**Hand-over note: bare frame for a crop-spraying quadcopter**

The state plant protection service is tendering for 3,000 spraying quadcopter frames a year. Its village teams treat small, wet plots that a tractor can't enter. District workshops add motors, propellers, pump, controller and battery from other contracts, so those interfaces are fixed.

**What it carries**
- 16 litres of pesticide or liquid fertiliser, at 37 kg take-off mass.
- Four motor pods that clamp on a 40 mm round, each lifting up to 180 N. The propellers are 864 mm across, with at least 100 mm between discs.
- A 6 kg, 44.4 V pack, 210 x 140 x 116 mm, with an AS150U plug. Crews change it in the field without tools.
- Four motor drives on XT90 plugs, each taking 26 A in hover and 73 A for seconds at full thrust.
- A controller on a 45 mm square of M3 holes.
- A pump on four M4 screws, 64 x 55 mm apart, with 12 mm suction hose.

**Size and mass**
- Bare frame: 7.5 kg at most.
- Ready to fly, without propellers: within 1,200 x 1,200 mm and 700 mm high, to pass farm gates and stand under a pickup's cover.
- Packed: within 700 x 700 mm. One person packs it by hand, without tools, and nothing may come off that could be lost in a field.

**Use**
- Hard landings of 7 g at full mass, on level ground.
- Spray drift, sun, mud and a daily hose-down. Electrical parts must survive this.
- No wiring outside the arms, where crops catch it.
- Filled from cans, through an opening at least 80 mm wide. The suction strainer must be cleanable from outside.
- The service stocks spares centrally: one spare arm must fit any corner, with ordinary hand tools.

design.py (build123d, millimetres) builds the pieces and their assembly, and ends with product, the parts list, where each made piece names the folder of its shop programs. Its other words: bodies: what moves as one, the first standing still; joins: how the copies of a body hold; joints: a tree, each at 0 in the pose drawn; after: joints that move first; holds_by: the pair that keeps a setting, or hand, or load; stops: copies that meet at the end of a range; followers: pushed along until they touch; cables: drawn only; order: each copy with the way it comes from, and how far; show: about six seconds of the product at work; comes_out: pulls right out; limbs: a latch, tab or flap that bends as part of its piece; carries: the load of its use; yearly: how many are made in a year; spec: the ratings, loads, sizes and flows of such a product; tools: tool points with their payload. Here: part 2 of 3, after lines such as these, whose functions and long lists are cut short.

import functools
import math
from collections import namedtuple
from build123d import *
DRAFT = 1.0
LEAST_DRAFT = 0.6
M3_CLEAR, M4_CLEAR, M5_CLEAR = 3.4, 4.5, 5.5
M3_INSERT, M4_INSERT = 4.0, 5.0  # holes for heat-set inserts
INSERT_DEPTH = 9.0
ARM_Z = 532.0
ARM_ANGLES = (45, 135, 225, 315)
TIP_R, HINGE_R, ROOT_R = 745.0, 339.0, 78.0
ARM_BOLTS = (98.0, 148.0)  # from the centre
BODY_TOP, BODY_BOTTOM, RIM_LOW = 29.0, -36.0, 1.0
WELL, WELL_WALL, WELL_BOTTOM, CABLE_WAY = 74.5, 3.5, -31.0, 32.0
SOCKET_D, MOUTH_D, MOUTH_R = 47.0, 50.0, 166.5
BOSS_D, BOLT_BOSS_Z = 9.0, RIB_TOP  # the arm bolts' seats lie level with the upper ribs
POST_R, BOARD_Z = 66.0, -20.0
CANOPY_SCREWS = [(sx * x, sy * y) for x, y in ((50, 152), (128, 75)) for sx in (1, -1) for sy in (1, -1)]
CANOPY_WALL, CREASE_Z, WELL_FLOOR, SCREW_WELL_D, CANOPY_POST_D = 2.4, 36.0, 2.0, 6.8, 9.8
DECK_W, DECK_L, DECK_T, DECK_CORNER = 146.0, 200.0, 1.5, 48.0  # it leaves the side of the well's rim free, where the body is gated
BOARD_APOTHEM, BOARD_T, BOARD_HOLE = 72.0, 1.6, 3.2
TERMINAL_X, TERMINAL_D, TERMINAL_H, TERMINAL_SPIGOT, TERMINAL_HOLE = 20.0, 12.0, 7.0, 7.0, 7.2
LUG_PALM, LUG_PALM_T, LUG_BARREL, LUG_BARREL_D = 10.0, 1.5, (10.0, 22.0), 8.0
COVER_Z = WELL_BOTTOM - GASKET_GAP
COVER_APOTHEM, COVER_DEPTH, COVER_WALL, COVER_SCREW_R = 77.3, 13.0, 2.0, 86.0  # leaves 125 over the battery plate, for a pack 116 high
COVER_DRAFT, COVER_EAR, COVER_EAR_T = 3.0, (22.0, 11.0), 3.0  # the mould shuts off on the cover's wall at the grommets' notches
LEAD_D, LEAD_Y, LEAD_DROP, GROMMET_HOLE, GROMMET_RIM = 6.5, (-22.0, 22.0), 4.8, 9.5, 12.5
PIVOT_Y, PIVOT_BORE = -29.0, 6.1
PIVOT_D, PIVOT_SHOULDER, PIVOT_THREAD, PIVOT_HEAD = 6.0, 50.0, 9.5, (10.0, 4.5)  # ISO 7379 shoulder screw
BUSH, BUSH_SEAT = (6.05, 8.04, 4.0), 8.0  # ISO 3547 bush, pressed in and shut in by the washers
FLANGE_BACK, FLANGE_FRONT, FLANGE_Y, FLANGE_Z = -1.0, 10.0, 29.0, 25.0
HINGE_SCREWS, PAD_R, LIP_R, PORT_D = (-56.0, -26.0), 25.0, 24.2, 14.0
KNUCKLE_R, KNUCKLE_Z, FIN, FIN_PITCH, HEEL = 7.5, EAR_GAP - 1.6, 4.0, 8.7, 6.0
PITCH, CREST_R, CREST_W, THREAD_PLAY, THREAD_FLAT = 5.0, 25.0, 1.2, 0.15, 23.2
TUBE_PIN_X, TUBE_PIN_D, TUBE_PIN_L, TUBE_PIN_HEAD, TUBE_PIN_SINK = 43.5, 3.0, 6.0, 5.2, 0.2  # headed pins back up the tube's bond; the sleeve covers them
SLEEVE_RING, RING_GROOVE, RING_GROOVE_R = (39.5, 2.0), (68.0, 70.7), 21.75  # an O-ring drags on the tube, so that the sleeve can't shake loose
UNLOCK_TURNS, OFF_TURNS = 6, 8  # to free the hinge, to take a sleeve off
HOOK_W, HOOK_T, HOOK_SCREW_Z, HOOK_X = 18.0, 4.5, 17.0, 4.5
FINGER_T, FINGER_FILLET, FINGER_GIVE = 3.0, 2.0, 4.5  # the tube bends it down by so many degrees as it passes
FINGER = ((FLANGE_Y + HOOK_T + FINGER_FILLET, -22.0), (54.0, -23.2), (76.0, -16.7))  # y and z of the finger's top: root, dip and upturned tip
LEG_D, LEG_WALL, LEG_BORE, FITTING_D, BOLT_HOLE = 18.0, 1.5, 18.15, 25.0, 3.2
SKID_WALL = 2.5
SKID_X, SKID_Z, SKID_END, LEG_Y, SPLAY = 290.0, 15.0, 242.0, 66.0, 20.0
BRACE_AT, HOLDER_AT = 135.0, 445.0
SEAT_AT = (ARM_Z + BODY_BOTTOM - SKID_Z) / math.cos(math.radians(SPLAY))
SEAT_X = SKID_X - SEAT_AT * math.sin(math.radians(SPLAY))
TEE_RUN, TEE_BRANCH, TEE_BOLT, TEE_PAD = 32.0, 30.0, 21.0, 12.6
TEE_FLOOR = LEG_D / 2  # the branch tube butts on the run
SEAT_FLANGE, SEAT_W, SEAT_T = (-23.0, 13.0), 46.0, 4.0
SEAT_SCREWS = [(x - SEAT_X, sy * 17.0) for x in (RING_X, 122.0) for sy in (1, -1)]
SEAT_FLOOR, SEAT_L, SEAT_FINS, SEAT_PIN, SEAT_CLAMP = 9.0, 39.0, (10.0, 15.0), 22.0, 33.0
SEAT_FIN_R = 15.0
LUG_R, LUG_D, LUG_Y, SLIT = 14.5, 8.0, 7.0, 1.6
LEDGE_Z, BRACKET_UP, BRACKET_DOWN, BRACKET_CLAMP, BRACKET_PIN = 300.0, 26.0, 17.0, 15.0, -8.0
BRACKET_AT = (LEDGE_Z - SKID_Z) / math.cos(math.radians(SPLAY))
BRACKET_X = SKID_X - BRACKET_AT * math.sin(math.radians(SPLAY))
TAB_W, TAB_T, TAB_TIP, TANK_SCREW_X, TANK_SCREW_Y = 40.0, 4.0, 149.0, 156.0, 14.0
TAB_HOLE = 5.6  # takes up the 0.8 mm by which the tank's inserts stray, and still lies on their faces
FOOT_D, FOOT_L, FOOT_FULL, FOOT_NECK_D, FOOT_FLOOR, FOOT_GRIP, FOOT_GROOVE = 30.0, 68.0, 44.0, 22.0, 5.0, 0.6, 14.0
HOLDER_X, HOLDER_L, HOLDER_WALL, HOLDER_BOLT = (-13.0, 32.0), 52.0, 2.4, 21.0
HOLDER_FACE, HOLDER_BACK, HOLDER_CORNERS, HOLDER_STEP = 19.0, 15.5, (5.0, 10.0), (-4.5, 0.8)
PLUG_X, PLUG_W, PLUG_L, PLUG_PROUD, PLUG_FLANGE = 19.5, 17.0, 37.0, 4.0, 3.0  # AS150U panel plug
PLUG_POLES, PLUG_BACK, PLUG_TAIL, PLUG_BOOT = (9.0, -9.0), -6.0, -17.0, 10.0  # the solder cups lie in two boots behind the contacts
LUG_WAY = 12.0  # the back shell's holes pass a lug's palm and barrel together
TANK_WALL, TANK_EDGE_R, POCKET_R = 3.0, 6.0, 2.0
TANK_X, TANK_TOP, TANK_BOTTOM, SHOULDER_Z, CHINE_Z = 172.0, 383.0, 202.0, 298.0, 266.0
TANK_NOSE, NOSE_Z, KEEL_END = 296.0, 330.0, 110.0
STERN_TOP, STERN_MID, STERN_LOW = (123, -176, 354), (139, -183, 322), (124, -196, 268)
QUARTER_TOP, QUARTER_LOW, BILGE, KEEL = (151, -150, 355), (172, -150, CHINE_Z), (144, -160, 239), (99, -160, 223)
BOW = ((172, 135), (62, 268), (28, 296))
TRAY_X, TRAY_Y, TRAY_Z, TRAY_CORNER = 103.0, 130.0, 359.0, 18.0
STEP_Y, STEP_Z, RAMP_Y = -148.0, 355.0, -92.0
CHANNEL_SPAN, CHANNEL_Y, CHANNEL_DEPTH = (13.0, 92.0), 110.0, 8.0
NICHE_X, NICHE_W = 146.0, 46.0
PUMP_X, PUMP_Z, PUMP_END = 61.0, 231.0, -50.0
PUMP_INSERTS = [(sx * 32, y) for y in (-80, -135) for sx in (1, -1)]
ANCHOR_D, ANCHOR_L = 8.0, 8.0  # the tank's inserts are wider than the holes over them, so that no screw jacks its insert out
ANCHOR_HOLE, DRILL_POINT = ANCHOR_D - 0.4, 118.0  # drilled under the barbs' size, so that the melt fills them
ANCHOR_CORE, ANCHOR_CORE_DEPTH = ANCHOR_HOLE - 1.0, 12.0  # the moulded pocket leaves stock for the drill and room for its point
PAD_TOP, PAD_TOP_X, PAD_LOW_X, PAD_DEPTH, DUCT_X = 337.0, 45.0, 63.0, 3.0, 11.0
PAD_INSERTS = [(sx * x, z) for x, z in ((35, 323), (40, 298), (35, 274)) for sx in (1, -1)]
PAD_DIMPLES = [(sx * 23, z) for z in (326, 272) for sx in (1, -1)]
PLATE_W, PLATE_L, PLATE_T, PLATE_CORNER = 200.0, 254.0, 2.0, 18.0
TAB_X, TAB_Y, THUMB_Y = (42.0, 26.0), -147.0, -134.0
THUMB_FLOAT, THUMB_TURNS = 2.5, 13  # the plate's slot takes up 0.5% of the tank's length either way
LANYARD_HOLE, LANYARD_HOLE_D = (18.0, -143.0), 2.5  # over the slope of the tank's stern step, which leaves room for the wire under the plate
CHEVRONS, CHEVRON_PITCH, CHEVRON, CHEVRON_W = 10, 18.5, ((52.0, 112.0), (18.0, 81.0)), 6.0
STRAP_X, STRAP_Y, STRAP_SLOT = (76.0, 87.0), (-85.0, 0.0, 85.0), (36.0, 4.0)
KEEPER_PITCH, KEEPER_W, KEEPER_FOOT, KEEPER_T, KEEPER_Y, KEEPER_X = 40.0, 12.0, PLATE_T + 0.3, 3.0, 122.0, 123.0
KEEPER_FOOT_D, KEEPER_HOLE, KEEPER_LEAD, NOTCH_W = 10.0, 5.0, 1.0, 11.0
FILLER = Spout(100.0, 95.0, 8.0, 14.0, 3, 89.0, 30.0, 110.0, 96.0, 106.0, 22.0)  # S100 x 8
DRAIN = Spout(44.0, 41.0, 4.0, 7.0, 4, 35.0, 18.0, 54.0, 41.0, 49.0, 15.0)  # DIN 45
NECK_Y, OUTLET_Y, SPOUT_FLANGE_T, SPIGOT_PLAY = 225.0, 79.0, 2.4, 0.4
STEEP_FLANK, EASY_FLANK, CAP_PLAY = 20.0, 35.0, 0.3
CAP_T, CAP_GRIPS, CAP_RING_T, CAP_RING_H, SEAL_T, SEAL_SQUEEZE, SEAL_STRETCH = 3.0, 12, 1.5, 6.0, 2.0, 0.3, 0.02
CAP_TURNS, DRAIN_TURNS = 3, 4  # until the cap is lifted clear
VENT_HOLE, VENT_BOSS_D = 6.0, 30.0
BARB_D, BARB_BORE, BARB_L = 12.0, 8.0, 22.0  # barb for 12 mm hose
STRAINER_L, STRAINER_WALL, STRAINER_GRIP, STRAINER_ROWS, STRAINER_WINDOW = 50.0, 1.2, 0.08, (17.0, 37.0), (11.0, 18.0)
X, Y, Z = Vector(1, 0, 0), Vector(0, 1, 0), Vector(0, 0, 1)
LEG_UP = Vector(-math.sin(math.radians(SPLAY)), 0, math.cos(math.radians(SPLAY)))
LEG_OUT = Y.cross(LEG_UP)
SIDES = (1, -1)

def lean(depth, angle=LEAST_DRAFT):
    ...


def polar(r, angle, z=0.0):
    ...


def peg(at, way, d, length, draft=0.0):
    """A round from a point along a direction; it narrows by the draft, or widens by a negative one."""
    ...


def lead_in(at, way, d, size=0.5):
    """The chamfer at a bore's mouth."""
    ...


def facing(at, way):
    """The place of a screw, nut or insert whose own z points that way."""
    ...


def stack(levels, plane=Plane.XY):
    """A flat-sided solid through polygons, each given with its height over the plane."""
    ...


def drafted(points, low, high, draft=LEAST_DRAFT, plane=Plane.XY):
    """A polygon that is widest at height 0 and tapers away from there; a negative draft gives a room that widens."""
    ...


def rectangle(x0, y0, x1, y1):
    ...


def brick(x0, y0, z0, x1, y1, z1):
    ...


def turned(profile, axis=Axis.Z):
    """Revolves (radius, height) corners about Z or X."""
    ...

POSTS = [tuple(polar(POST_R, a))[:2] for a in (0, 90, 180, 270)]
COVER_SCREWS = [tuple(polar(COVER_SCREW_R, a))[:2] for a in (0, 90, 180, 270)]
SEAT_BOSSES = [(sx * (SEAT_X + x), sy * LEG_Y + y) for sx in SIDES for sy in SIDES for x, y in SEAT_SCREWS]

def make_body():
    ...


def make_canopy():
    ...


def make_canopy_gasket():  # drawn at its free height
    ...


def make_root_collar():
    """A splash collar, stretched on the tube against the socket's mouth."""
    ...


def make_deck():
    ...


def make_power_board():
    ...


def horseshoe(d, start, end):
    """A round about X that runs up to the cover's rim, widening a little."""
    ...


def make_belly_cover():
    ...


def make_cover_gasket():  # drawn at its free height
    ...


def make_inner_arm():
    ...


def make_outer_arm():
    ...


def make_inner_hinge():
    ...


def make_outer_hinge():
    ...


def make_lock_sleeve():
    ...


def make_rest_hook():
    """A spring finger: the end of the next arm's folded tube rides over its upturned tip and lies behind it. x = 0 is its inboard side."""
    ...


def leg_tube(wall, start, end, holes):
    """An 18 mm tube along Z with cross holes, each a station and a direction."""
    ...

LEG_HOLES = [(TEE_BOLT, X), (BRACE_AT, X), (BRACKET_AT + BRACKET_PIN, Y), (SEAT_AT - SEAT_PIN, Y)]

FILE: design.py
TUBES = {
    "leg": (LEG_WALL, TEE_FLOOR, SEAT_AT - SEAT_FLOOR, LEG_HOLES),
    "plug_leg": (LEG_WALL, TEE_FLOOR, SEAT_AT - SEAT_FLOOR, LEG_HOLES + [(HOLDER_AT + s * HOLDER_BOLT, Y) for s in SIDES]),
    "skid": (SKID_WALL, FOOT_FLOOR - SKID_END, SKID_END - FOOT_FLOOR, [(s * LEG_Y, X) for s in SIDES]),
    "brace": (LEG_WALL, TEE_FLOOR - LEG_Y, LEG_Y - TEE_FLOOR, [(s * (LEG_Y - TEE_BOLT), X) for s in SIDES]),
}


def make_leg():
    return leg_tube(*TUBES["leg"])


def make_plug_leg():
    return leg_tube(*TUBES["plug_leg"])


def make_skid():
    return leg_tube(*TUBES["skid"])


def make_brace():
    return leg_tube(*TUBES["brace"])


def make_tee():
    """Run along X, branch along Z, bolts along Y."""
    with BuildPart() as tee:
        add(peg((-TEE_RUN / 2, 0, 0), X, FITTING_D, TEE_RUN))
        add(peg((0, 0, 0), Z, FITTING_D - 0.6, TEE_BRANCH))
        chamfer([e for e in tee.edges().filter_by(GeomType.CIRCLE) if abs(e.arc_center.X) > TEE_RUN / 2 - 0.1 or e.arc_center.Z > TEE_BRANCH - 0.1], 0.8)
        add([peg((0, s * 9, z), s * Y, 8, TEE_PAD - 9, 3) for z in (0, TEE_BOLT) for s in SIDES])
        add([peg((-TEE_RUN, 0, 0), X, LEG_BORE, 2 * TEE_RUN), peg(Z * TEE_BRANCH, -Z, LEG_BORE, TEE_BRANCH)], mode=Mode.SUBTRACT)
        add([lead_in(at, way, LEG_BORE) for at, way in ((X * TEE_RUN / 2, -X), (-X * TEE_RUN / 2, X), (Z * TEE_BRANCH, -Z))], mode=Mode.SUBTRACT)
        add([peg((0, -TEE_PAD, z), Y, M3_CLEAR, 2 * TEE_PAD) for z in (0, TEE_BOLT)], mode=Mode.SUBTRACT)
    return tee.part


def clamp_lug(station, side):
    """The lug of a slit clamp, at a station up the leg, on its outer (1) or inner (-1) side."""
    centre = LEG_UP * station + LEG_OUT * side * LUG_R
    return [peg(centre, s * Y, LUG_D + 0.4, LUG_Y, 2) for s in SIDES]


def clamp_cuts(station, side, start, end):
    """The slit between two stations, widest at the first, and the screw's hole."""
    plane = Plane((0, 0, 0), x_dir=LEG_OUT, z_dir=LEG_UP)
    slit = stack([(rectangle(0, -w / 2, side * 22, w / 2), z) for z, w in ((start, SLIT + 2 * lean(end - start)), (end, SLIT))], plane)
    return [slit, peg(LEG_UP * station + LEG_OUT * side * LUG_R - Y * LUG_Y, Y, M3_CLEAR, 2 * LUG_Y)]


def bolt_pads(station):
    """Seats for head and nut of a bolt through the leg."""
    return [peg(LEG_UP * station + Y * s * 9, s * Y, 8, TEE_PAD - 9, 3) for s in SIDES]


def bolt_hole(station):
    return peg(LEG_UP * station - Y * TEE_PAD, Y, M3_CLEAR, 2 * TEE_PAD)


def seat_flange():
    return drafted(rectangle(SEAT_FLANGE[0], -SEAT_T - lean(SEAT_SCREWS[0][1]), SEAT_FLANGE[1], 1), -SEAT_W / 2, SEAT_W / 2, plane=Plane.XZ) & brick(-40, -40, -10, 40, 40, 0)


def bracket_tab():
    """The tab's tip is parallel to the leg."""
    tip, high = TAB_TIP - BRACKET_X, TAB_T + lean(TANK_SCREW_Y)
    plan = [(tip - 4, -TAB_W / 2), (tip + 16, -TAB_W / 2), (-4, -10), (-4, 10), (tip + 16, TAB_W / 2), (tip - 4, TAB_W / 2)]
    section = [(tip + lean(1, SPLAY), -1), (0, -1), (0, high), (tip - lean(high, SPLAY), high)]
    return stack([(plan, 0), (plan, 2 * TAB_T)]) & drafted(section, -TAB_W, TAB_W, plane=Plane.XZ)


def seat_pocket():
    """Cores out the seat over the leg's end."""
    return peg(LEG_UP * 4, -LEG_UP, LEG_D - 3, SEAT_FLOOR + 4, DRAFT)


SEAT_CUTS = (-SEAT_CLAMP, -1, -SEAT_L - 1, -SEAT_FINS[1] - 3)
BRACKET_CUTS = (BRACKET_CLAMP, 1, BRACKET_UP + 1, -BRACKET_DOWN - 1)


def make_leg_seat():
    """The origin lies where the leg's axis meets the body's underside."""
    with BuildPart() as seat:
        add(peg(LEG_UP * 5, -LEG_UP, FITTING_D, SEAT_L + 5))
        add([turned([(0, -1.3), (SEAT_FIN_R, -1), (SEAT_FIN_R, 1), (0, 1.3)]).moved(Location(Plane(-LEG_UP * t, x_dir=Y, z_dir=LEG_UP))) & brick(-40, -13.2, -50, 40, 13.2, 0) for t in SEAT_FINS])
        add(seat_flange())
        add(drafted([(SEAT_FLANGE[0] + 1, -2), (-3, -24), (-3, -2)], -1.5, 1.5, plane=Plane.XZ))
        add(clamp_lug(-SEAT_CLAMP, -1) + bolt_pads(-SEAT_PIN))
        add(brick(-40, -40, 0, 40, 40, 20), mode=Mode.SUBTRACT)
        add([peg(-LEG_UP * SEAT_L, LEG_UP, LEG_BORE, SEAT_L - SEAT_FLOOR), lead_in(-LEG_UP * SEAT_L, LEG_UP, LEG_BORE), seat_pocket()], mode=Mode.SUBTRACT)
        add(clamp_cuts(*SEAT_CUTS) + [bolt_hole(-SEAT_PIN)], mode=Mode.SUBTRACT)
        add([peg((x, y, 0), -Z, M4_CLEAR, SEAT_T + 0.5) for x, y in SEAT_SCREWS], mode=Mode.SUBTRACT)
    return seat.part


def make_tank_bracket():
    """The origin lies on the leg's axis, level with the tank's ledge. The cross bolt places it and carries the tank; the clamp takes out the play."""
    tip = TAB_TIP - BRACKET_X
    with BuildPart() as bracket:
        add(bracket_tab())
        add(drafted([(tip + 1, 2), (-10, 2), (-17, 20)], -1.6, 1.6, plane=Plane.XZ))
        add(peg(-LEG_UP * BRACKET_DOWN, LEG_UP, FITTING_D, BRACKET_DOWN + BRACKET_UP))
        add(clamp_lug(BRACKET_CLAMP, 1) + bolt_pads(BRACKET_PIN))
        add([peg(-LEG_UP * 30, LEG_UP, LEG_BORE, 60), lead_in(-LEG_UP * BRACKET_DOWN, LEG_UP, LEG_BORE), lead_in(LEG_UP * BRACKET_UP, -LEG_UP, LEG_BORE)], mode=Mode.SUBTRACT)
        add(clamp_cuts(*BRACKET_CUTS) + [bolt_hole(BRACKET_PIN)], mode=Mode.SUBTRACT)
        add([peg((TANK_SCREW_X - BRACKET_X, s * TANK_SCREW_Y, 0), Z, TAB_HOLE, TAB_T + 0.5) for s in SIDES], mode=Mode.SUBTRACT)
    return bracket.part


def make_foot():
    r, bore = FOOT_D / 2, (LEG_D - FOOT_GRIP) / 2
    with BuildPart() as foot:
        add(turned([(0, 0), (r - 2.5, 0), (r, 3), (r, FOOT_GROOVE - 1.5), (r - 1, FOOT_GROOVE - 0.8), (r - 1, FOOT_GROOVE + 0.8), (r, FOOT_GROOVE + 1.5), (r, FOOT_FULL), (r - 1.5, FOOT_FULL + 1),
                    (FOOT_NECK_D / 2, FOOT_L), (bore + 0.8, FOOT_L), (bore, FOOT_L - 1.5), (bore, FOOT_FLOOR), (0, FOOT_FLOOR)]))
    return foot.part


def plug_shell(depth, side):
    """A half of the plug's holder: the leg lies along Y, the halves part at z = 0."""
    centre, width = sum(HOLDER_X) / 2, HOLDER_X[1] - HOLDER_X[0]
    with BuildPart() as shell:
        for wall, mode in ((0, Mode.ADD), (HOLDER_WALL, Mode.SUBTRACT)):
            with BuildSketch() as plan:
                with Locations((centre, 0)):
                    Rectangle(width - 2 * wall, HOLDER_L - 2 * wall)
                fillet(plan.vertices().group_by(Axis.X)[-1], HOLDER_CORNERS[1] - wall)
                fillet(plan.vertices().group_by(Axis.X)[0], HOLDER_CORNERS[0] - wall)
            extrude(amount=depth - wall, dir=side * Z, taper=DRAFT, mode=mode)
            if not wall:
                chamfer(shell.edges().group_by(Axis.Z)[-1 if side > 0 else 0], 1.2)
        add([peg((0, s * HOLDER_BOLT, side * (depth - 1)), -side * Z, 7.4, depth - 6, DRAFT) for s in SIDES])
        add([peg((0, -40, 0), Y, LEG_BORE, 80)] + [peg((0, s * HOLDER_BOLT, 0), side * Z, M3_CLEAR, depth) for s in SIDES], mode=Mode.SUBTRACT)
    return shell.part


def make_plug_shell_face():
    step_x, step = HOLDER_STEP
    with BuildPart() as shell:
        add(plug_shell(HOLDER_FACE, 1))
        with BuildSketch(Plane.XY.offset(HOLDER_FACE - HOLDER_WALL)):
            with Locations((PLUG_X, 0)):
                RectangleRounded(PLUG_W + 0.4, PLUG_L + 0.4, 5.2)
        extrude(amount=HOLDER_WALL, mode=Mode.SUBTRACT)
        add(brick(HOLDER_X[0], -HOLDER_L, HOLDER_FACE - step, step_x, HOLDER_L, HOLDER_FACE), mode=Mode.SUBTRACT)
    return shell.part


def make_plug_shell_back():
    """Two ribs hold the plug against the face; the leads leave straight through holes that pass their lugs."""
    with BuildPart() as shell:
        add(plug_shell(HOLDER_BACK, -1))
        floor, rib_y = Plane.XY.offset(HOLDER_WALL - HOLDER_BACK - 0.5), PLUG_L / 2 - 2
        add([drafted(rectangle(PLUG_X - 4, s * rib_y - 0.9, PLUG_X + 4, s * rib_y + 0.9), 0, PLUG_BACK - floor.origin.Z, DRAFT, floor) for s in SIDES])
        add([peg((PLUG_X, y, -HOLDER_BACK), Z, LUG_WAY, HOLDER_WALL) for y in PLUG_POLES], mode=Mode.SUBTRACT)
    return shell.part


def make_power_plug():
    """AS150U panel plug: a shroud over one pin and one socket, with a flange behind the panel."""
    with BuildPart() as plug:
        with BuildSketch(Plane.XY.offset(PLUG_BACK)):
            RectangleRounded(PLUG_W, PLUG_L, 5)
        extrude(amount=HOLDER_FACE + PLUG_PROUD - PLUG_BACK)
        with BuildSketch(Plane.XY.offset(HOLDER_FACE - HOLDER_WALL)):
            RectangleRounded(PLUG_W - 3, PLUG_L + 2 * PLUG_FLANGE, 3)
        extrude(amount=-PLUG_FLANGE)
        with BuildSketch(Plane.XY.offset(HOLDER_FACE + PLUG_PROUD)):
            with Locations(*[(0, y) for y in PLUG_POLES]):
                RectangleRounded(PLUG_W - 4, 14.5, 3)
        extrude(amount=-14, mode=Mode.SUBTRACT)
        add([peg((0, y, HOLDER_FACE - 11), Z, 7, 12 + s) for y, s in zip(PLUG_POLES, SIDES)])
        add(peg((0, PLUG_POLES[1], HOLDER_FACE - 8), Z, 5, 12), mode=Mode.SUBTRACT)
        add([peg((0, y, PLUG_TAIL), Z, PLUG_BOOT, PLUG_BACK - PLUG_TAIL) for y in PLUG_POLES])
        add([peg((0, y, PLUG_TAIL), Z, LEAD_D, PLUG_BACK - PLUG_TAIL) for y in PLUG_POLES], mode=Mode.SUBTRACT)
    return plug.part


# ---------------------------------------------------------------- tank

STERN = Plane(Vector(0, *STERN_LOW[1:]), x_dir=X, z_dir=X.cross(Vector(STERN_TOP) - Vector(STERN_LOW)))


def facet(a, b, c, inside=(0, 0, 300)):
    """The plane through three points, facing away from the inside."""
    a, normal = Vector(a), (Vector(b) - Vector(a)).cross(Vector(c) - Vector(a)).normalized()
    return a, normal if normal.dot(a - Vector(inside)) > 0 else -normal


def both_sides(facets):
    flip = lambda v: Vector(-v.X, v.Y, v.Z)
    return facets + [(flip(at), flip(normal)) for at, normal in facets if abs(normal.X) > 1e-6]


def rounded_hull(facets, radius, grow=0.0):
    """The convex solid behind these planes, its edges rounded, and grown or shrunk all round."""
    core = Solid.make_box(900, 900, 500, Plane((-450, -450, 50)))
    for at, normal in facets:
        core = core.split(Plane(Vector(at) - Vector(normal).normalized() * radius, z_dir=normal), Keep.BOTTOM)
    return core.offset_3d(None, radius + grow, kind=Kind.ARC)


def tank_facets():
    along = lambda p, d: Vector(p) + Vector(d)
    fall = Vector(0, 1, -0.1)
    (x0, y0), (x1, y1), (x2, y2) = BOW
    tilt = lambda x, y: Vector(x, y, 0).normalized() + Z * 0.03
    return both_sides([
        (Z * TANK_TOP, Z), (Z * TANK_BOTTOM, -Z), (STERN.origin, STERN.z_dir),
        (Vector(TANK_X, 0, SHOULDER_Z), tilt(1, 0)), (Vector(TANK_X, 0, SHOULDER_Z), LEG_OUT),
        facet(STERN_TOP, STERN_MID, QUARTER_TOP), facet(STERN_MID, STERN_LOW, QUARTER_LOW), facet(STERN_LOW, QUARTER_LOW, BILGE),
        facet(STERN_LOW, KEEL, along(KEEL, X)), facet(QUARTER_LOW, BILGE, along(BILGE, Y)), facet(BILGE, KEEL, along(KEEL, fall)), facet(KEEL, along(KEEL, X), along(KEEL, fall)),
        (Vector(x0, y0, CHINE_Z), tilt(y1 - y0, x0 - x1)), (Vector(x2, y2, NOSE_Z), tilt(y2 - y1, x1 - x2)), (Vector(0, TANK_NOSE, NOSE_Z), tilt(0, 1)),
        facet((0, KEEL_END, TANK_BOTTOM), (1, KEEL_END, TANK_BOTTOM), (0, TANK_NOSE, NOSE_Z))])


def tank_hollows():
    """What is sunk into the hull: battery tray, strap channels, stern step, bracket niches, pump seat, accessory pad and its duct."""
    up = 0.1
    walls = lambda x0, x1, y0, y1, dz=-up: [(X * x1, (1, 0, dz)), (X * x0, (-1, 0, dz)), (Y * y1, (0, 1, dz)), (Y * y0, (0, -1, dz))]
    lifted = lambda facets, z: [(Vector(at) + Z * z, n) for at, n in facets]
    sky = (Z * (TANK_TOP + 20), Z)
    hollows = [lifted(walls(-TRAY_X, TRAY_X, -250, TRAY_Y) + [((s * (TRAY_X - TRAY_CORNER), TRAY_Y, 0), (s, 1, -up)) for s in SIDES], TRAY_Z) + [(Z * TRAY_Z, -Z), sky],
               [(Z * STEP_Z, -Z), sky, (X * 200, X), (X * -200, -X), (Y * -250, -Y), facet((0, STEP_Y, STEP_Z), (1, STEP_Y, STEP_Z), (0, RAMP_Y, TANK_TOP), (0, -200, 400))],
               lifted(walls(-PUMP_X, PUMP_X, -250, PUMP_END, up), PUMP_Z) + [(Z * PUMP_Z, Z), (Z * 150, -Z)]]
    for s in SIDES:
        hollows.append(lifted(walls(*sorted(s * x for x in CHANNEL_SPAN), -CHANNEL_Y, CHANNEL_Y), TRAY_Z) + [(Z * (TRAY_Z - CHANNEL_DEPTH), -Z), (Z * (TRAY_Z + 10), Z)])
        hollows += [lifted(walls(*sorted((s * NICHE_X, s * 200)), t * LEG_Y - NICHE_W / 2, t * LEG_Y + NICHE_W / 2, -0.03), LEDGE_Z) + [(Z * LEDGE_Z, -Z), sky] for t in SIDES]
    floor = [(STERN.origin - STERN.z_dir * PAD_DEPTH, -STERN.z_dir), (STERN.origin + STERN.z_dir * 30, STERN.z_dir)]
    flank = (PAD_TOP - STERN_LOW[2], 0, PAD_LOW_X - PAD_TOP_X)
    hollows.append(floor + both_sides([(Vector(PAD_TOP_X, 0, PAD_TOP), Vector(flank))]) + [(Z * PAD_TOP, Z), (Z * 240, -Z)])
    duct = [(STERN.origin - STERN.z_dir * (PAD_DEPTH - 0.7), -STERN.z_dir), floor[1]]
    hollows.append(duct + both_sides([(X * DUCT_X, Vector(1, 0, -0.02))]) + [sky, (Z * (PAD_TOP - 12), -Z)])
    return hollows


def on_pad(x, z):
    """A point of the accessory pad's floor."""
    origin = STERN.origin - STERN.z_dir * PAD_DEPTH
    return origin + X * x + STERN.y_dir * ((z - origin.Z) / STERN.y_dir.Z)


KEEPERS = [Location((0, KEEPER_Y, TRAY_Z))] + [Location((s * KEEPER_X, 0, TANK_TOP), (0, 0, 90)) for s in SIDES]
KEEPER_SPOTS = [(place * Pos(s * KEEPER_PITCH / 2, 0)).position for place in KEEPERS for s in SIDES]
LEDGE_SPOTS = [Vector(s * TANK_SCREW_X, t * LEG_Y + u * TANK_SCREW_Y, LEDGE_Z) for s in SIDES for t in SIDES for u in SIDES]
TANK_INSERTS = ([(p, Z) for p in [*LEDGE_SPOTS, *KEEPER_SPOTS, Vector(0, THUMB_Y, TRAY_Z)]] + [(on_pad(x, z), STERN.z_dir) for x, z in PAD_INSERTS]
                + [(Vector(x, y, PUMP_Z), -Z) for x, y in PUMP_INSERTS])


def pocket(at, way, d, depth, grow):
    """A blind hole, or the wall that forms round it."""
    hole = peg(at + way * 2, -way, d + 2 * grow, depth + 2 + grow)
    return hole.fillet(grow, [hole.edges().sort_by_distance(at - way * 50)[0]]) if grow else hole


@functools.cache
def tank_solid(sink):
    """The tank's outside, or the surface that lies so far inside it."""
    with BuildPart() as tank:
        add(rounded_hull(tank_facets(), TANK_EDGE_R, -sink))
        for hollow in tank_hollows():
            add(rounded_hull(hollow, POCKET_R, sink), mode=Mode.SUBTRACT)
            if not sink:
                fillet(tank.edges(Select.NEW), TANK_WALL)
        add([pocket(at, way, ANCHOR_CORE, ANCHOR_CORE_DEPTH, sink) for at, way in TANK_INSERTS], mode=Mode.SUBTRACT)
        add([pocket(on_pad(x, z), STERN.z_dir, 7, 0.6, 0) for x, z in PAD_DIMPLES if not sink], mode=Mode.SUBTRACT)
    return tank.part


@functools.cache
def make_tank():
    r = ANCHOR_HOLE / 2
    drill = turned([(0, 1), (r, 1), (r, -INSERT_DEPTH), (0, -INSERT_DEPTH - lean(r, 90 - DRILL_POINT / 2))])
    with BuildPart() as tank:
        add(tank_solid(0))
        add(tank_solid(TANK_WALL), mode=Mode.SUBTRACT)
        add([drill.moved(facing(at, way)) for at, way in TANK_INSERTS], mode=Mode.SUBTRACT)
        add([peg((0, NECK_Y, TANK_TOP + 1), -Z, FILLER.spigot + SPIGOT_PLAY, TANK_WALL + 2), peg((0, OUTLET_Y, TANK_BOTTOM - 1), Z, DRAIN.spigot + SPIGOT_PLAY, TANK_WALL + 2)], mode=Mode.SUBTRACT)
    return tank.part


def buttress(spout, root_r, crest_r, start):
    """Half turns of a right-hand buttress thread about Z, outside or inside; the crest's edge on the steep flank starts on +x at that height."""
    way, crest_w = math.copysign(1, crest_r - root_r), 0.15 * spout.pitch
    foot = root_r - way * 0.4
    corners = [(foot, -lean(crest_r - foot, STEEP_FLANK)), (crest_r, 0), (crest_r, crest_w), (foot, crest_w + lean(crest_r - foot, EASY_FLANK))]
    section = Face(Wire.make_polygon([(r, 0, way * z) for r, z in corners]))
    half = Solid.sweep(section, Wire([Edge.make_helix(spout.pitch, spout.pitch / 2, root_r)]), is_frenet=True)
    return [half.rotate(Axis.Z, 180 * k).translate(Z * (start + k * spout.pitch / 2)) for k in range(spout.half_turns)]


def neck(spout):
    """Spigot, weld flange and threaded barrel; z = 0 is the tank's skin."""
    bore, root, spigot, flange = spout.bore / 2, spout.root / 2, spout.spigot / 2, spout.flange / 2
    with BuildPart() as part:
        add(turned([(bore + lean(spout.height + TANK_WALL), -TANK_WALL), (spigot - 0.5, -TANK_WALL), (spigot, 1 - TANK_WALL), (spigot, 0), (flange, 0), (flange, SPOUT_FLANGE_T),
                    (root, SPOUT_FLANGE_T + 0.6), (root, spout.height - 0.3), (root - 0.3, spout.height), (bore, spout.height)]))
        add(buttress(spout, root, spout.crest / 2, spout.start))
    return part.part


def make_filler_neck():  # spin-welded on the tank
    return neck(FILLER)


def make_outlet():  # spin-welded under the tank
    return neck(DRAIN)


def ceiling(spout):
    """The height of a tight cap's ceiling over the tank's skin."""
    return spout.height + SEAL_T - SEAL_SQUEEZE


def ring_r(spout):
    """The outside of the ring in a cap that holds its seal."""
    return spout.bore / 2 - CAP_PLAY


def cap(spout, hole):
    """A screw cap with grips; z = 0 is its ceiling."""
    rim, skirt, crest, ring, mouth = spout.cap_d / 2, spout.crest / 2 + CAP_PLAY, spout.root / 2 + CAP_PLAY, ring_r(spout), -spout.cap_depth
    with BuildPart() as part:
        add(turned([(hole / 2, 0), (ring - CAP_RING_T, 0), (ring - CAP_RING_T, -CAP_RING_H), (ring - 0.5, -CAP_RING_H), (ring, 0.5 - CAP_RING_H), (ring, 0), (skirt, 0), (skirt, mouth),
                    (rim + lean(mouth), mouth), (rim, CAP_T - 1.5), (rim - 1.5, CAP_T), (hole / 2, CAP_T)]))
        add(buttress(spout, skirt, crest, spout.start - ceiling(spout) - lean(spout.crest / 2 - crest, STEEP_FLANK) - 0.03))
        with BuildSketch(Plane.XY.offset(mouth)):
            with PolarLocations(rim + 0.5, CAP_GRIPS):
                RectangleRounded(4, spout.cap_d / 10, 1.5)
        extrude(amount=spout.cap_depth)
    return part.part


def make_filler_cap():
    rim, boss = FILLER.cap_d / 2, VENT_BOSS_D / 2
    with BuildPart() as part:
        add(cap(FILLER, VENT_HOLE))
        add(turned([(boss, CAP_T), (boss - 0.3, CAP_T + 2.5), (boss - 2.2, CAP_T + 2.5), (boss - 2.5, CAP_T)]))
        with BuildSketch(Plane.XY.offset(CAP_T)):
            with PolarLocations((rim + boss) / 2 - 2.5, 4):
                Rectangle(rim - boss - 3, 2.2)
        extrude(amount=1.8, taper=3)
    return part.part


def make_outlet_cap():
    bore, barb, end = BARB_BORE / 2, BARB_D / 2, CAP_T + BARB_L
    with BuildPart() as part:
        add(cap(DRAIN, BARB_BORE))
        add(turned([(bore, CAP_T), (barb + 2, CAP_T), (barb, CAP_T + 2), (barb, end - 7), (barb + 0.9, end - 6.9), (barb - 0.7, end), (bore, end)]))
    return part.part


def make_seal(spout):  # stretched on the cap's ring
    return make_ring(round(2 * ring_r(spout) * (1 - SEAL_STRETCH), 1), spout.root, -SEAL_T)


def make_strainer():  # it comes out with the outlet's cap; the mesh over its windows is left off
    r, (width, height) = ring_r(DRAIN) - CAP_RING_T + STRAINER_GRIP / 2, STRAINER_WINDOW
    with BuildPart() as strainer:
        add(turned([(r - 0.4, 0), (r, -0.4), (r, 2 - STRAINER_L), (r - 2, -STRAINER_L), (0, -STRAINER_L), (0, STRAINER_WALL - STRAINER_L), (r - 2.5, STRAINER_WALL - STRAINER_L),
                    (r - STRAINER_WALL, 2.5 - STRAINER_L), (r - STRAINER_WALL, 0)]))
        windows = [brick(r / 1.5, -width / 2, -z - height / 2, r + 1, width / 2, -z + height / 2) for z in STRAINER_ROWS]
        add([window.rotate(Axis.Z, a) for window in windows for a in range(0, 360, 60)], mode=Mode.SUBTRACT)
    return strainer.part


PLATE_HALF = [(TAB_X[1], TAB_Y), (TAB_X[0], -PLATE_L / 2), (PLATE_W / 2 - PLATE_CORNER / 2, -PLATE_L / 2), (PLATE_W / 2, PLATE_CORNER / 2 - PLATE_L / 2),
              (PLATE_W / 2, PLATE_L / 2 - PLATE_CORNER), (PLATE_W / 2 - PLATE_CORNER, PLATE_L / 2)]

PLATE_OUTLINE = PLATE_HALF + [(-x, y) for x, y in reversed(PLATE_HALF)]
NOTCHES = [(s * KEEPER_PITCH / 2, KEEPER_Y + (NOTCH_W - KEEPER_FOOT_D) / 2) for s in SIDES]  # they stop on the front keeper's feet
NOTCH_LEAD = 2.0
PLATE_SLOTS = [(*[(s * x, y - k * CHEVRON_PITCH) for x, y in CHEVRON], CHEVRON_W) for s in SIDES for k in range(CHEVRONS)]
PLATE_SLOTS += [(*[(s * x, y + t * (STRAP_SLOT[0] - STRAP_SLOT[1]) / 2) for t in SIDES], STRAP_SLOT[1]) for s in SIDES for x in STRAP_X for y in STRAP_Y]
PLATE_SLOTS += [((0, THUMB_Y - THUMB_FLOAT), (0, THUMB_Y + THUMB_FLOAT), M4_CLEAR)]


def notch_corners(x, y):
    """The flared mouth of a notch in the plate's front edge, from right to left."""
    r, front = NOTCH_W / 2, PLATE_L / 2
    return [(x + r + NOTCH_LEAD, front), (x + r, y), (x - r, y), (x - r - NOTCH_LEAD, front)]


def make_battery_plate():
    """A tray: with the thumb screw out, it is drawn from under the front keeper with the pack strapped on."""
    with BuildPart() as plate:
        with BuildSketch():
            Polygon(*PLATE_OUTLINE, align=None)
            for a, b, width in PLATE_SLOTS:
                SlotCenterPoint((Vector(a) + Vector(b)) / 2, b, width, mode=Mode.SUBTRACT)
            with Locations(*NOTCHES):
                Circle(NOTCH_W / 2, mode=Mode.SUBTRACT)
            with Locations(LANYARD_HOLE):
                Circle(LANYARD_HOLE_D / 2, mode=Mode.SUBTRACT)
            for x, y in NOTCHES:
                Polygon(*notch_corners(x, y)[::-1], align=None, mode=Mode.SUBTRACT)
        extrude(amount=PLATE_T)
    return plate.part


def make_keeper():
    """A bridge on two feet: the plate's front edge slides under it, or a battery strap."""
    with BuildPart() as keeper:
        with BuildSketch(Plane.XY.offset(KEEPER_FOOT + KEEPER_LEAD)) as waist:
            RectangleRounded(KEEPER_PITCH + KEEPER_W, KEEPER_W, 4)
        extrude(amount=KEEPER_T - KEEPER_LEAD, taper=3)
        extrude(waist.sketch, amount=KEEPER_LEAD, dir=-Z, taper=40)
        add([peg((s * KEEPER_PITCH / 2, 0, KEEPER_FOOT), -Z, KEEPER_FOOT_D, KEEPER_FOOT, LEAST_DRAFT) for s in SIDES])
        with Locations(*[(s * KEEPER_PITCH / 2, 0, KEEPER_FOOT + KEEPER_T) for s in SIDES]):
            Hole(KEEPER_HOLE / 2)
    return keeper.part


# ---------------------------------------------------------------- standard parts

CAP_HEADS = {3: (5.5, 2.5), 4: (7.0, 3.0)}  # ISO 4762: across, key
BUTTON_HEADS = {3: (5.7, 1.65, 2.0), 4: (7.6, 2.2, 2.5), 5: (9.5, 2.75, 3.0)}  # ISO 7380: across, high, key
NUTS = {3: (5.5, 2.4, 4.0), 4: (7.0, 3.2, 5.0), 5: (8.0, 4.7, 6.2)}  # ISO 10511, but ISO 7040 for M5: across flats, hexagon, overall
WASHER_M3, WASHER_M4, WASHER_M5, WASHER_M6 = (3.2, 7.0, 0.5), (4.3, 9.0, 0.8), (5.3, 10.0, 1.0), (6.4, 12.0, 1.6)
WAVE_M5, WAVE_M6 = (5.3, 10.0, 0.5), (6.4, 12.0, 0.5)  # DIN 137, drawn flat


def screw(d, length, head, key, socket):
    """A socket screw from its head's outline; the shank points down."""
    with BuildPart() as part:
        add(turned([(0, -length), (0.38 * d, -length), (d / 2, 0.12 * d - length), *head, (0, head[-1][1])]))
        with BuildSketch(Plane.XY.offset(head[-1][1])):
            RegularPolygon(key / 2, 6, major_radius=False)
        extrude(amount=-socket, mode=Mode.SUBTRACT)
    return part.part


def make_cap_screw(d, length):
    across, key = CAP_HEADS[d]
    return screw(d, length, [(d / 2, 0), (across / 2, 0), (across / 2, 0.9 * d), (across / 2 - 0.08 * d, d)], key, 0.55 * d)


def make_button_screw(d, length):
    across, high, key = BUTTON_HEADS[d]
    return screw(d, length, [(d / 2, 0), (across / 2, 0), (across / 2, 0.15 * high), (0.455 * across, 0.4 * high), (0.35 * across, 0.76 * high), (0.22 * across, high)], key, 0.6 * high)


def make_pivot_bolt():
    (across, high), r = PIVOT_HEAD, PIVOT_D / 2
    shoulder = [(2.5, -PIVOT_SHOULDER), (r - 0.2, -PIVOT_SHOULDER), (r, 0.2 - PIVOT_SHOULDER), (r, 0)]
    return screw(5, PIVOT_SHOULDER + PIVOT_THREAD, [*shoulder, (across / 2, 0), (across / 2, high - 0.5), (across / 2 - 0.5, high)], 3, 2.5)


def make_tube_pin():  # without its grooves
    r, head = TUBE_PIN_D / 2, TUBE_PIN_HEAD / 2
    with BuildPart() as pin:
        add(turned([(0, 0), (head, 0), (r, r - head), (r, 0.5 - TUBE_PIN_L), (r - 0.3, -TUBE_PIN_L), (0, -TUBE_PIN_L)]))
    return pin.part


def make_thumb_screw():  # without its wire lanyard, which turns in the neck's groove
    with BuildPart() as part:
        add(turned([(0, -8), (1.5, -8), (2, -7.5), (2, 0), (4, 0), (4, 2), (3, 2), (3, 3.5), (4, 3.5), (4, 6), (8, 6), (8, 9), (7.5, 9.5), (0, 9.5)]))
        with PolarLocations(8.3, 18):
            Cylinder(0.8, 20, mode=Mode.SUBTRACT)
    return part.part


def make_lock_nut(d):
    flats, hexagon, high = NUTS[d]
    with BuildPart() as nut:
        with BuildSketch():
            RegularPolygon(flats / 2, 6, major_radius=False)
        extrude(amount=hexagon)
        add(turned([(0, hexagon), (0.47 * flats, hexagon), (0.4 * flats, high), (0, high)]))
        add(peg((0, 0, 0), Z, d, high), mode=Mode.SUBTRACT)
    return nut.part


def make_ring(bore, outside, length):
    """A washer or bush on z = 0; an insert, with a negative length, hangs below it."""
    with BuildPart() as ring:
        with BuildSketch():
            Circle(outside / 2)
            Circle(bore / 2, mode=Mode.SUBTRACT)
        extrude(amount=length)
    return ring.part


def make_tank_insert():  # without its barbs, which lie melted into the pocket's wall
    return make_ring(4, ANCHOR_HOLE, -ANCHOR_L)


def make_o_ring(bore, cord):
    with BuildPart() as ring:
        Torus((bore + cord) / 2, cord / 2)
    return ring.part


def make_grommet(membrane=0.0):  # its flat top lies level with the cover's rim, under the gasket; a blind one is pierced for the buyer's lead
    wall = COVER_WALL / 2
    with BuildPart() as grommet:
        add([horseshoe(GROMMET_HOLE, -wall, wall)] + [horseshoe(GROMMET_RIM, *sorted((s * wall, s * 2.5))) for s in SIDES])
        add([peg((s * membrane / 2, 0, -LEAD_DROP), s * X, LEAD_D, 3) for s in SIDES], mode=Mode.SUBTRACT)
    return grommet.part


def make_arm_grommet():  # shuts an arm's bore off from the well; the buyer's three motor leads pierce its thin spots
    r = CABLE_WAY / 2 + 0.2
    with BuildPart() as grommet:
        add(turned([(0, -2), (r + 1.3, -2), (r + 2.3, 0), (r, 0), (r, WELL_WALL), (r + 0.6, WELL_WALL + 0.2), (r - 1, WELL_WALL + 3), (r - 2.5, WELL_WALL + 3), (r - 2.5, 0), (0, 0)]))
        add([peg(polar(7, a, -2), Z, 6, 1.4) for a in (0, 120, 240)], mode=Mode.SUBTRACT)
    return grommet.part


def make_terminal():  # its spigot is soldered in the board
    with BuildPart() as terminal:
        add([peg((0, 0, 0), -Z, TERMINAL_D, TERMINAL_H), peg((0, 0, 0), Z, TERMINAL_SPIGOT, BOARD_T)])
        add(peg((0, 0, BOARD_T), -Z, 5, TERMINAL_H + BOARD_T), mode=Mode.SUBTRACT)
    return terminal.part


def make_lug():  # its palm hangs under z = 0; drawn before crimping
    (start, end), axis = LUG_BARREL, -LUG_BARREL_D / 2
    with BuildPart() as lug:
        with BuildSketch():
            Circle(LUG_PALM / 2)
            Rectangle(start, LUG_PALM, align=(Align.MIN, Align.CENTER))
            Circle(M5_CLEAR / 2, mode=Mode.SUBTRACT)
        extrude(amount=-LUG_PALM_T)
        add(peg((start - 1.5, 0, axis - 0.1), X, LUG_BARREL_D, end - start + 1.5))
        add(peg((start + 0.5, 0, axis - 0.1), X, LEAD_D, end), mode=Mode.SUBTRACT)
    return lug.part


def make_vent():  # lets air in as the tank drains; its lips are drawn as a plain bore
    stem = VENT_HOLE / 2
    with BuildPart() as vent:
        add(turned([(1, -3), (stem - 0.5, -3), (stem + 0.7, 0), (stem, 0), (stem, CAP_T), (11, CAP_T), (10, CAP_T + 2.5), (4, CAP_T + 4), (1, CAP_T + 4)]))
    return vent.part


# ---------------------------------------------------------------- places

HUB = Pos(0, 0, ARM_Z)
ARMS = [HUB * Rot(0, 0, a) for a in ARM_ANGLES]
HINGES = [arm * Pos(HINGE_R, 0, 0) for arm in ARMS]
TURNS = [Rot(0, 0, 0), Rot(0, 0, 180)]  # the right and the left side
GEARS = [turn * Location(Plane((SKID_X, 0, SKID_Z), x_dir=LEG_OUT, z_dir=LEG_UP)) for turn in TURNS]
LEGS = [gear * Pos(0, y, 0) for gear in GEARS for y in (-LEG_Y, LEG_Y)]  # the first is the right rear leg
SEATS = [turn * Pos(SEAT_X, y, ARM_Z + BODY_BOTTOM) for turn in TURNS for y in (-LEG_Y, LEG_Y)]
BRACKETS = [turn * Pos(BRACKET_X, y, LEDGE_Z) for turn in TURNS for y in (-LEG_Y, LEG_Y)]
TEES = [leg * Rot(0, 0, -90) for leg in LEGS] + [leg * Location(Plane(Z * BRACE_AT, x_dir=Z * s, z_dir=Y * s)) for leg, s in zip(LEGS, SIDES * 2)]
CLAMPS = [(p * Pos(-LEG_UP * SEAT_CLAMP - LEG_OUT * LUG_R)).position for p in SEATS] + [(p * Pos(LEG_UP * BRACKET_CLAMP + LEG_OUT * LUG_R)).position for p in BRACKETS]
HOLDER = LEGS[0] * Pos(0, 0, HOLDER_AT) * Rot(90, 0, 0)
COVER = HUB * Pos(0, 0, COVER_Z)
BOARD = HUB * Pos(0, 0, BOARD_Z - BOARD_T)
NECK = Pos(0, NECK_Y, TANK_TOP)
CAP = NECK * Pos(0, 0, ceiling(FILLER))
OUTLET = Pos(0, OUTLET_Y, TANK_BOTTOM) * Rot(180, 0, 0)
OUTLET_CAP = OUTLET * Pos(0, 0, ceiling(DRAIN))
HOOKS = [at * Pos(HOOK_X - HOOK_W / 2, 0, 0) for at in HINGES]
LUGS = [BOARD * Pos(TERMINAL_X, y, -TERMINAL_H) for y in LEAD_Y]
GROMMET_X = COVER_APOTHEM - COVER_WALL / 2 - lean(LEAD_DROP, COVER_DRAFT)
GROMMETS = [COVER * Pos(s * GROMMET_X, y, -LEAD_DROP) * Rot(0, s * COVER_DRAFT, 0) * Pos(0, 0, LEAD_DROP) for s in SIDES for y in LEAD_Y]
LEAD_BEND, LEAD_SLOPE = 24.0, 45.0

if __name__ == "__main__":
    inner_arm, inner_hinge, outer_hinge, outer_arm, sleeve = make_inner_arm(), make_inner_hinge(), make_outer_hinge(), make_outer_arm(), make_lock_sleeve()
    collar, hook, seat, leg, skid, brace, tee = make_root_collar(), make_rest_hook(), make_leg_seat(), make_leg(), make_skid(), make_brace(), make_tee()
    bracket, foot, keeper, grommet = make_tank_bracket(), make_foot(), make_keeper(), make_grommet()
    blind_grommet, arm_grommet, terminal, lug, tank_insert = make_grommet(0.8), make_arm_grommet(), make_terminal(), make_lug(), make_tank_insert()
    m3x8, m3x10, m3x20, m3x30, m4x12, m5x8 = (make_button_screw(*size) for size in ((3, 8), (3, 10), (3, 20), (3, 30), (4, 12), (5, 8)))
    canopy_screw, shell_bolt, arm_bolt = (make_cap_screw(*size) for size in ((3, 8), (3, 40), (4, 60)))
    pivot_bolt, tube_pin, sleeve_ring = make_pivot_bolt(), make_tube_pin(), make_o_ring(*SLEEVE_RING)
    m3_nut, m4_nut, m5_nut = (make_lock_nut(d) for d in (3, 4, 5))
    m3_insert, m4_insert, bush = make_ring(3, M3_INSERT, -6), make_ring(4, M4_INSERT, -8), make_ring(*BUSH)
    m3_washer, m4_washer, m5_washer, m6_washer, m5_wave, m6_wave = (make_ring(*size) for size in (WASHER_M3, WASHER_M4, WASHER_M5, WASHER_M6, WAVE_M5, WAVE_M6))
    assembly = Compound(children=[
        HUB * make_body(),  # Body-1
        HUB * make_canopy(),  # Canopy-1
        HUB * make_canopy_gasket(),  # Canopy gasket-1
        HUB * Pos(0, 0, BODY_TOP) * make_deck(),  # Deck-1
        BOARD * make_power_board(),  # Power board-1
        COVER * make_belly_cover(),  # Belly cover-1
        HUB * Pos(0, 0, WELL_BOTTOM) * make_cover_gasket(),  # Cover gasket-1
        *[at * grommet for at in GROMMETS[:2]],  # Grommet
        *[at * blind_grommet for at in GROMMETS[2:]],  # Blind grommet
        *[arm * facing((WELL, 0, 0), X) * arm_grommet for arm in ARMS],  # Arm grommet
        *[BOARD * Pos(TERMINAL_X, y, 0) * terminal for y in LEAD_Y],  # Lead terminal
        *[at * lug for at in LUGS],  # Lead lug
        *[at * facing((0, 0, -LUG_PALM_T), -Z) * m5_wave for at in LUGS],  # Lug washer
        *[at * facing((0, 0, -LUG_PALM_T - WAVE_M5[2]), -Z) * m5x8 for at in LUGS],  # Lug screw
        *[HUB * Pos(x, y, BODY_TOP) * m3_insert for x, y in CANOPY_SCREWS + POSTS],  # Top insert
        *[HUB * facing((x, y, z), -Z) * m3_insert for spots, z in ((POSTS, BOARD_Z), (COVER_SCREWS, COVER_Z)) for x, y in spots],  # Belly insert
        *[HUB * facing((x, y, BODY_BOTTOM), -Z) * m4_insert for x, y in SEAT_BOSSES],  # Seat insert
        *[HUB * Pos(x, y, BODY_TOP + WELL_FLOOR) * canopy_screw for x, y in CANOPY_SCREWS],  # Canopy screw
        *[HUB * Pos(x, y, BODY_TOP + DECK_T) * m3x8 for x, y in POSTS],  # Deck screw
        *[BOARD * facing((x, y, 0), -Z) * m3x8 for x, y in POSTS],  # Board screw
        *[COVER * facing((x, y, -COVER_EAR_T), -Z) * m3x8 for x, y in COVER_SCREWS],  # Cover screw
        *[arm * inner_arm for arm in ARMS],  # Inner arm
        *[arm * facing((MOUTH_R, 0, 0), X) * collar for arm in ARMS],  # Root collar
        *[arm * Pos(r, 0, BOLT_BOSS_Z + WASHER_M4[2]) * arm_bolt for arm in ARMS for r in ARM_BOLTS],  # Arm bolt
        *[arm * facing((r, 0, s * BOLT_BOSS_Z), s * Z) * m4_washer for s in SIDES for arm in ARMS for r in ARM_BOLTS],  # Arm washer
        *[arm * facing((r, 0, -BOLT_BOSS_Z - WASHER_M4[2]), -Z) * m4_nut for arm in ARMS for r in ARM_BOLTS],  # Arm nut
        *[at * inner_hinge for at in HINGES],  # Inner hinge
        *[at * facing(X * x + way * PAD_R, way) * m3x8 for at in HINGES for way in (Y, -Y, Z, -Z) for x in HINGE_SCREWS],  # Hinge screw
        *[at * facing((0, PIVOT_Y, s * FLANGE_Z), -s * Z) * bush for at in HINGES for s in SIDES],  # Pivot bush
        *[at * facing((0, PIVOT_Y, s * KNUCKLE_Z), s * Z) * m6_washer for at in HINGES for s in SIDES],  # Friction washer
        *[at * Pos(0, PIVOT_Y, FLANGE_Z) * m6_wave for at in HINGES],  # Pivot spring
        *[at * Pos(0, PIVOT_Y, FLANGE_Z + WAVE_M6[2]) * pivot_bolt for at in HINGES],  # Pivot bolt
        *[at * facing((0, PIVOT_Y, -FLANGE_Z), -Z) * m5_washer for at in HINGES],  # Pivot washer
        *[at * facing((0, PIVOT_Y, -FLANGE_Z - WASHER_M5[2]), -Z) * m5_nut for at in HINGES],  # Pivot nut
        *[at * hook for at in HOOKS],  # Rest hook
        *[at * facing((HOOK_X, FLANGE_Y, s * HOOK_SCREW_Z), Y) * m3_insert for at in HINGES for s in SIDES],  # Hook insert
        *[at * facing((HOOK_X, FLANGE_Y + HOOK_T - lean(HOOK_W / 2 - 2), s * HOOK_SCREW_Z), Y) * m3x10 for at in HINGES for s in SIDES],  # Hook screw
        *[at * outer_hinge for at in HINGES],  # Outer hinge
        *[at * outer_arm for at in HINGES],  # Outer arm
        *[at * facing((TUBE_PIN_X, 0, s * (THREAD_FLAT - TUBE_PIN_SINK)), s * Z) * tube_pin for at in HINGES for s in SIDES],  # Tube pin
        *[at * sleeve for at in HINGES],  # Lock sleeve
        *[at * facing(X * sum(RING_GROOVE) / 2, X) * sleeve_ring for at in HINGES],  # Sleeve ring
        *[at * seat for at in SEATS],  # Leg seat
        *[at * facing((x, y, -SEAT_T), -Z) * m4x12 for at in SEATS for x, y in SEAT_SCREWS],  # Seat screw
        *[at * facing((0, -s * TEE_PAD, SEAT_AT - SEAT_PIN), -s * Y) * m3x30 for at, s in zip(LEGS, SIDES * 2)],  # Leg bolt
        *[at * facing((0, s * TEE_PAD, SEAT_AT - SEAT_PIN), s * Y) * m3_nut for at, s in zip(LEGS, SIDES * 2)],  # Leg nut
        LEGS[0] * make_plug_leg(),  # Plug leg-1
        *[at * leg for at in LEGS[1:]],  # Leg
        *[gear * Rot(90, 0, 0) * skid for gear in GEARS],  # Skid
        *[gear * Pos(0, 0, BRACE_AT) * Rot(90, 0, 0) * brace for gear in GEARS],  # Brace
        *[at * tee for at in TEES],  # Tee
        *[at * facing((0, TEE_PAD, z), Y) * m3x30 for at in TEES for z in (0, TEE_BOLT)],  # Tee bolt
        *[at * facing((0, -TEE_PAD, z), -Y) * m3_nut for at in TEES for z in (0, TEE_BOLT)],  # Tee nut
        *[gear * facing(-Y * s * SKID_END, Y * s) * foot for gear in GEARS for s in SIDES],  # Foot
        *[at * bracket for at in BRACKETS],  # Tank bracket
        *[at * facing((0, -s * TEE_PAD, BRACKET_AT + BRACKET_PIN), -s * Y) * m3x30 for at, s in zip(LEGS, SIDES * 2)],  # Bracket bolt
        *[at * facing((0, s * TEE_PAD, BRACKET_AT + BRACKET_PIN), s * Y) * m3_nut for at, s in zip(LEGS, SIDES * 2)],  # Bracket nut
        *[facing(at + way * LUG_Y, way) * m3_washer for way in (-Y, Y) for at in CLAMPS],  # Clamp washer
        *[facing(at - Y * (LUG_Y + WASHER_M3[2]), -Y) * m3x20 for at in CLAMPS],  # Clamp bolt
        *[facing(at + Y * (LUG_Y + WASHER_M3[2]), Y) * m3_nut for at in CLAMPS],  # Clamp nut
        HOLDER * make_plug_shell_face(),  # Plug shell face-1
        HOLDER * make_plug_shell_back(),  # Plug shell back-1
        HOLDER * Pos(PLUG_X, 0, 0) * make_power_plug(),  # Power plug-1
        *[HOLDER * Pos(0, s * HOLDER_BOLT, HOLDER_FACE) * shell_bolt for s in SIDES],  # Shell bolt
        *[HOLDER * facing((0, s * HOLDER_BOLT, -HOLDER_BACK), -Z) * m3_nut for s in SIDES],  # Shell nut
        Location() * make_tank(),  # Tank-1
        *[facing(at, way) * tank_insert for at, way in TANK_INSERTS],  # Tank insert
        *[Pos(at + Z * (TAB_T + lean(TAB_HOLE))) * m4_washer for at in LEDGE_SPOTS],  # Tank washer
        *[Pos(at + Z * (TAB_T + lean(TAB_HOLE) + WASHER_M4[2])) * m4x12 for at in LEDGE_SPOTS],  # Tank screw
        NECK * make_filler_neck(),  # Filler neck-1
        CAP * make_filler_cap(),  # Filler cap-1
        CAP * make_seal(FILLER),  # Cap seal-1
        CAP * make_vent(),  # Vent-1
        OUTLET * make_outlet(),  # Outlet-1
        OUTLET_CAP * make_outlet_cap(),  # Outlet cap-1
        OUTLET_CAP * make_seal(DRAIN),  # Outlet seal-1
        OUTLET_CAP * make_strainer(),  # Strainer-1
        Pos(0, 0, TRAY_Z) * make_battery_plate(),  # Battery plate-1
        *[at * keeper for at in KEEPERS],  # Keeper
        *[Pos(at + Z * (KEEPER_FOOT + KEEPER_T)) * m4x12 for at in KEEPER_SPOTS],  # Keeper screw
        Pos(0, THUMB_Y, TRAY_Z + PLATE_T) * make_thumb_screw(),  # Thumb screw-1
    ])

# ---------------------------------------------------------------- product


def copies(name, first, last=None, step=1):
    return [f"{name}-{k}" for k in range(first, (last or first) + 1, step)]


def of_arm(name, k, each=1):
    return copies(name, k * each + 1, (k + 1) * each)


def xyz(v):
    return [round(c, 4) + 0.0 for c in v]


def way_of(place, way):
    return (place * Pos(way)).position - place.position


def put(names, way, travel, **more):
    return {"put": names, "from": xyz(way), "travel": travel, **more}


def arm_steps(k):
    at, n = HINGES[k], k + 1
    out, left = way_of(at, X), way_of(at, Y)
    pair = lambda name, travel: [put([copy], s * Z, travel) for copy, s in zip(of_arm(name, k, 2), SIDES)]
    outer = [{"put": of_arm("Outer hinge", k)}, put(of_arm("Outer arm", k), out, 55), *pair("Tube pin", 12)]
    sleeve = [{"put": of_arm("Lock sleeve", k)}, put(of_arm("Sleeve ring", k), out, 12)]
    steps = [{"put": of_arm("Inner hinge", k)}, *pair("Pivot bush", 8), put(of_arm("Hook insert", k, 2), left, 10), put(of_arm("Inner arm", k), -out, 65),
             *[put(of_arm("Hinge screw", 4 * k + i, 2), way, 12) for i, way in enumerate((left, -left, Z, -Z))], put(of_arm("Root collar", k), -out, 100),
             {"group": f"outer arm {n}", "steps": outer}, put([f"@outer arm {n}"], out, 55), put(of_arm("Friction washer", k, 2), -left, 20), put(of_arm("Pivot spring", k), Z, 5),
             put(of_arm("Pivot bolt", k), Z, 65), put(of_arm("Pivot washer", k), -Z, 12), put(of_arm("Pivot nut", k), -Z, 12),
             {"group": f"lock sleeve {n}", "steps": sleeve}, put([f"@lock sleeve {n}"], out, 400, lead=PITCH, at=xyz(at.position)),
             put(of_arm("Rest hook", k), left, 15), put(of_arm("Hook screw", k, 2), left, 12)]
    return [{"group": f"arm {n}", "steps": steps}, put([f"@arm {n}"], out, 95)]


LEG_NAMES = ["Plug leg-1", *copies("Leg", 1, 3)]


def gear_steps(k):
    gear, name = GEARS[k], ("right gear", "left gear")[k]
    out, fore, up = (way_of(gear, way) for way in (X, Y, Z))
    ends = lambda piece, first, travel, way=1: [put(copies(piece, first + i), way * s * fore, travel) for i, s in enumerate((-1, 1))]
    bolts = lambda first: [put(copies("Tee bolt", first, first + 3), out, 35), put(copies("Tee nut", first, first + 3), -out, 10)]
    brace = [{"put": copies("Brace", k + 1)}, *ends("Tee", 2 * k + 5, 30)]
    steps = [{"put": copies("Skid", k + 1)}, *ends("Tee", 2 * k + 1, 200), put(LEG_NAMES[2 * k:2 * k + 2], up, 30), *bolts(4 * k + 1), {"group": f"{name} brace", "steps": brace},
             put([f"@{name} brace"], up, 400), *bolts(4 * k + 9), put(of_arm("Tank bracket", k, 2), up, 240),
             *ends("Bracket bolt", 2 * k + 1, 35), *ends("Bracket nut", 2 * k + 1, 10, -1), *ends("Foot", 2 * k + 1, 70)]
    return [{"group": name, "steps": steps}, put([f"@{name}"], -up, 45), *ends("Leg bolt", 2 * k + 1, 35), *ends("Leg nut", 2 * k + 1, 10, -1)]


CLAMP_STEPS = [{"put": of_arm(name, first + k, 2), "path": [xyz(way * 24), xyz(X * side * 150 - Z * 40)]}
               for name, first, way in (("Clamp washer", 0, -Y), ("Clamp bolt", 0, -Y), ("Clamp washer", 4, Y), ("Clamp nut", 0, Y)) for k, side in enumerate(SIDES * 2)]
TANK_STEPS = [
    {"put": ["Tank-1"]}, *[put([f"Tank insert-{n}"], way, 14) for n, (at, way) in enumerate(TANK_INSERTS, 1)],
    put(["Filler neck-1"], Z, 10), put(["Outlet-1"], -Z, 10), put(copies("Keeper", 1, 3), Z, 30), put(copies("Keeper screw", 1, 6), Z, 20),
    {"group": "drain cap", "steps": [{"put": ["Outlet cap-1"]}, put(["Outlet seal-1"], Z, 20), put(["Strainer-1"], Z, 20)]}, put(["@drain cap"], -Z, 55, lead=DRAIN.pitch, at=xyz(OUTLET.position)),
    {"group": "cap", "steps": [{"put": ["Filler cap-1"]}, put(["Cap seal-1"], -Z, 25), put(["Vent-1"], Z, 10)]}, put(["@cap"], Z, 25, lead=FILLER.pitch, at=xyz(NECK.position))]


def made(folder, material, finish, **more):
    return {"folder": folder, "material": material, "finish": finish, **more}


def steel(size):
    return {"bought": size, "finish": "stainless steel"}


def threaded(male, d, pitch, start, end):
    return {"male": male, "d": d, "pitch": pitch, "from": xyz(start), "to": xyz(end)}


def lead(k, finish):
    """A main lead: straight out of the plug's back, up between the legs, through its grommet and into its lug."""
    y, z, slope = LEAD_Y[k], COVER.position.Z - LEAD_DROP, math.radians(LEAD_SLOPE)
    cup, boot = ((HOLDER * Pos(PLUG_X, PLUG_POLES[k], depth)).position for depth in (PLUG_BACK, PLUG_TAIL))
    rise, turn = Vector(-math.cos(slope), 0, math.sin(slope)), Vector(boot.X, y - LEAD_BEND, boot.Z)
    low = turn + (Y + rise) * LEAD_BEND
    high = low + rise * ((z - LEAD_BEND * (1 - math.cos(slope)) - low.Z) / rise.Z)
    barrel = [(LUGS[k] * Pos(x, 0, -LUG_BARREL_D / 2)).position for x in LUG_BARREL[::-1]]
    way = [(cup, Y), (turn, Y), (low, rise), (high, rise), ((high.X - LEAD_BEND * rise.Z, y, z), -X), ((GROMMET_X - 4, y, z), -X), *((at, -X) for at in barrel)]
    return {"d": LEAD_D, "finish": finish, "through": [["frame", xyz(at), xyz(heading)] for at, heading in way]}


NYLON, BLACK, TUBE = "PA6-GF30", "#2b2b2d plastic", ("aluminium 6061-T6", "#29292b anodised aluminium")
UNLOCKED, SLEEVE_OFF, CAP_OFF, DRAIN_OFF, THUMB_OFF = (360 * turns for turns in (UNLOCK_TURNS, OFF_TURNS, CAP_TURNS, DRAIN_TURNS, THUMB_TURNS))
ARM_NUMBERS = (1, 2, 3, 4)
FINGER_ROOT = Vector(HOOK_W / 2, FINGER[0][0] + 1.5, FINGER[0][1] - FINGER_T / 2)
ROTOR_LIFT = 180  # newtons: twice a rotor's share of the 37 kg take-off mass
ROTOR_R = TIP_R - 30  # the buyer's pod is clamped round the tube and leaves its end free for the rest hook

product = {
    "name": "Four-arm 16 L spraying drone frame",
    "yearly": 3000,
    "pieces": {
        "Body": made("body", NYLON, BLACK),
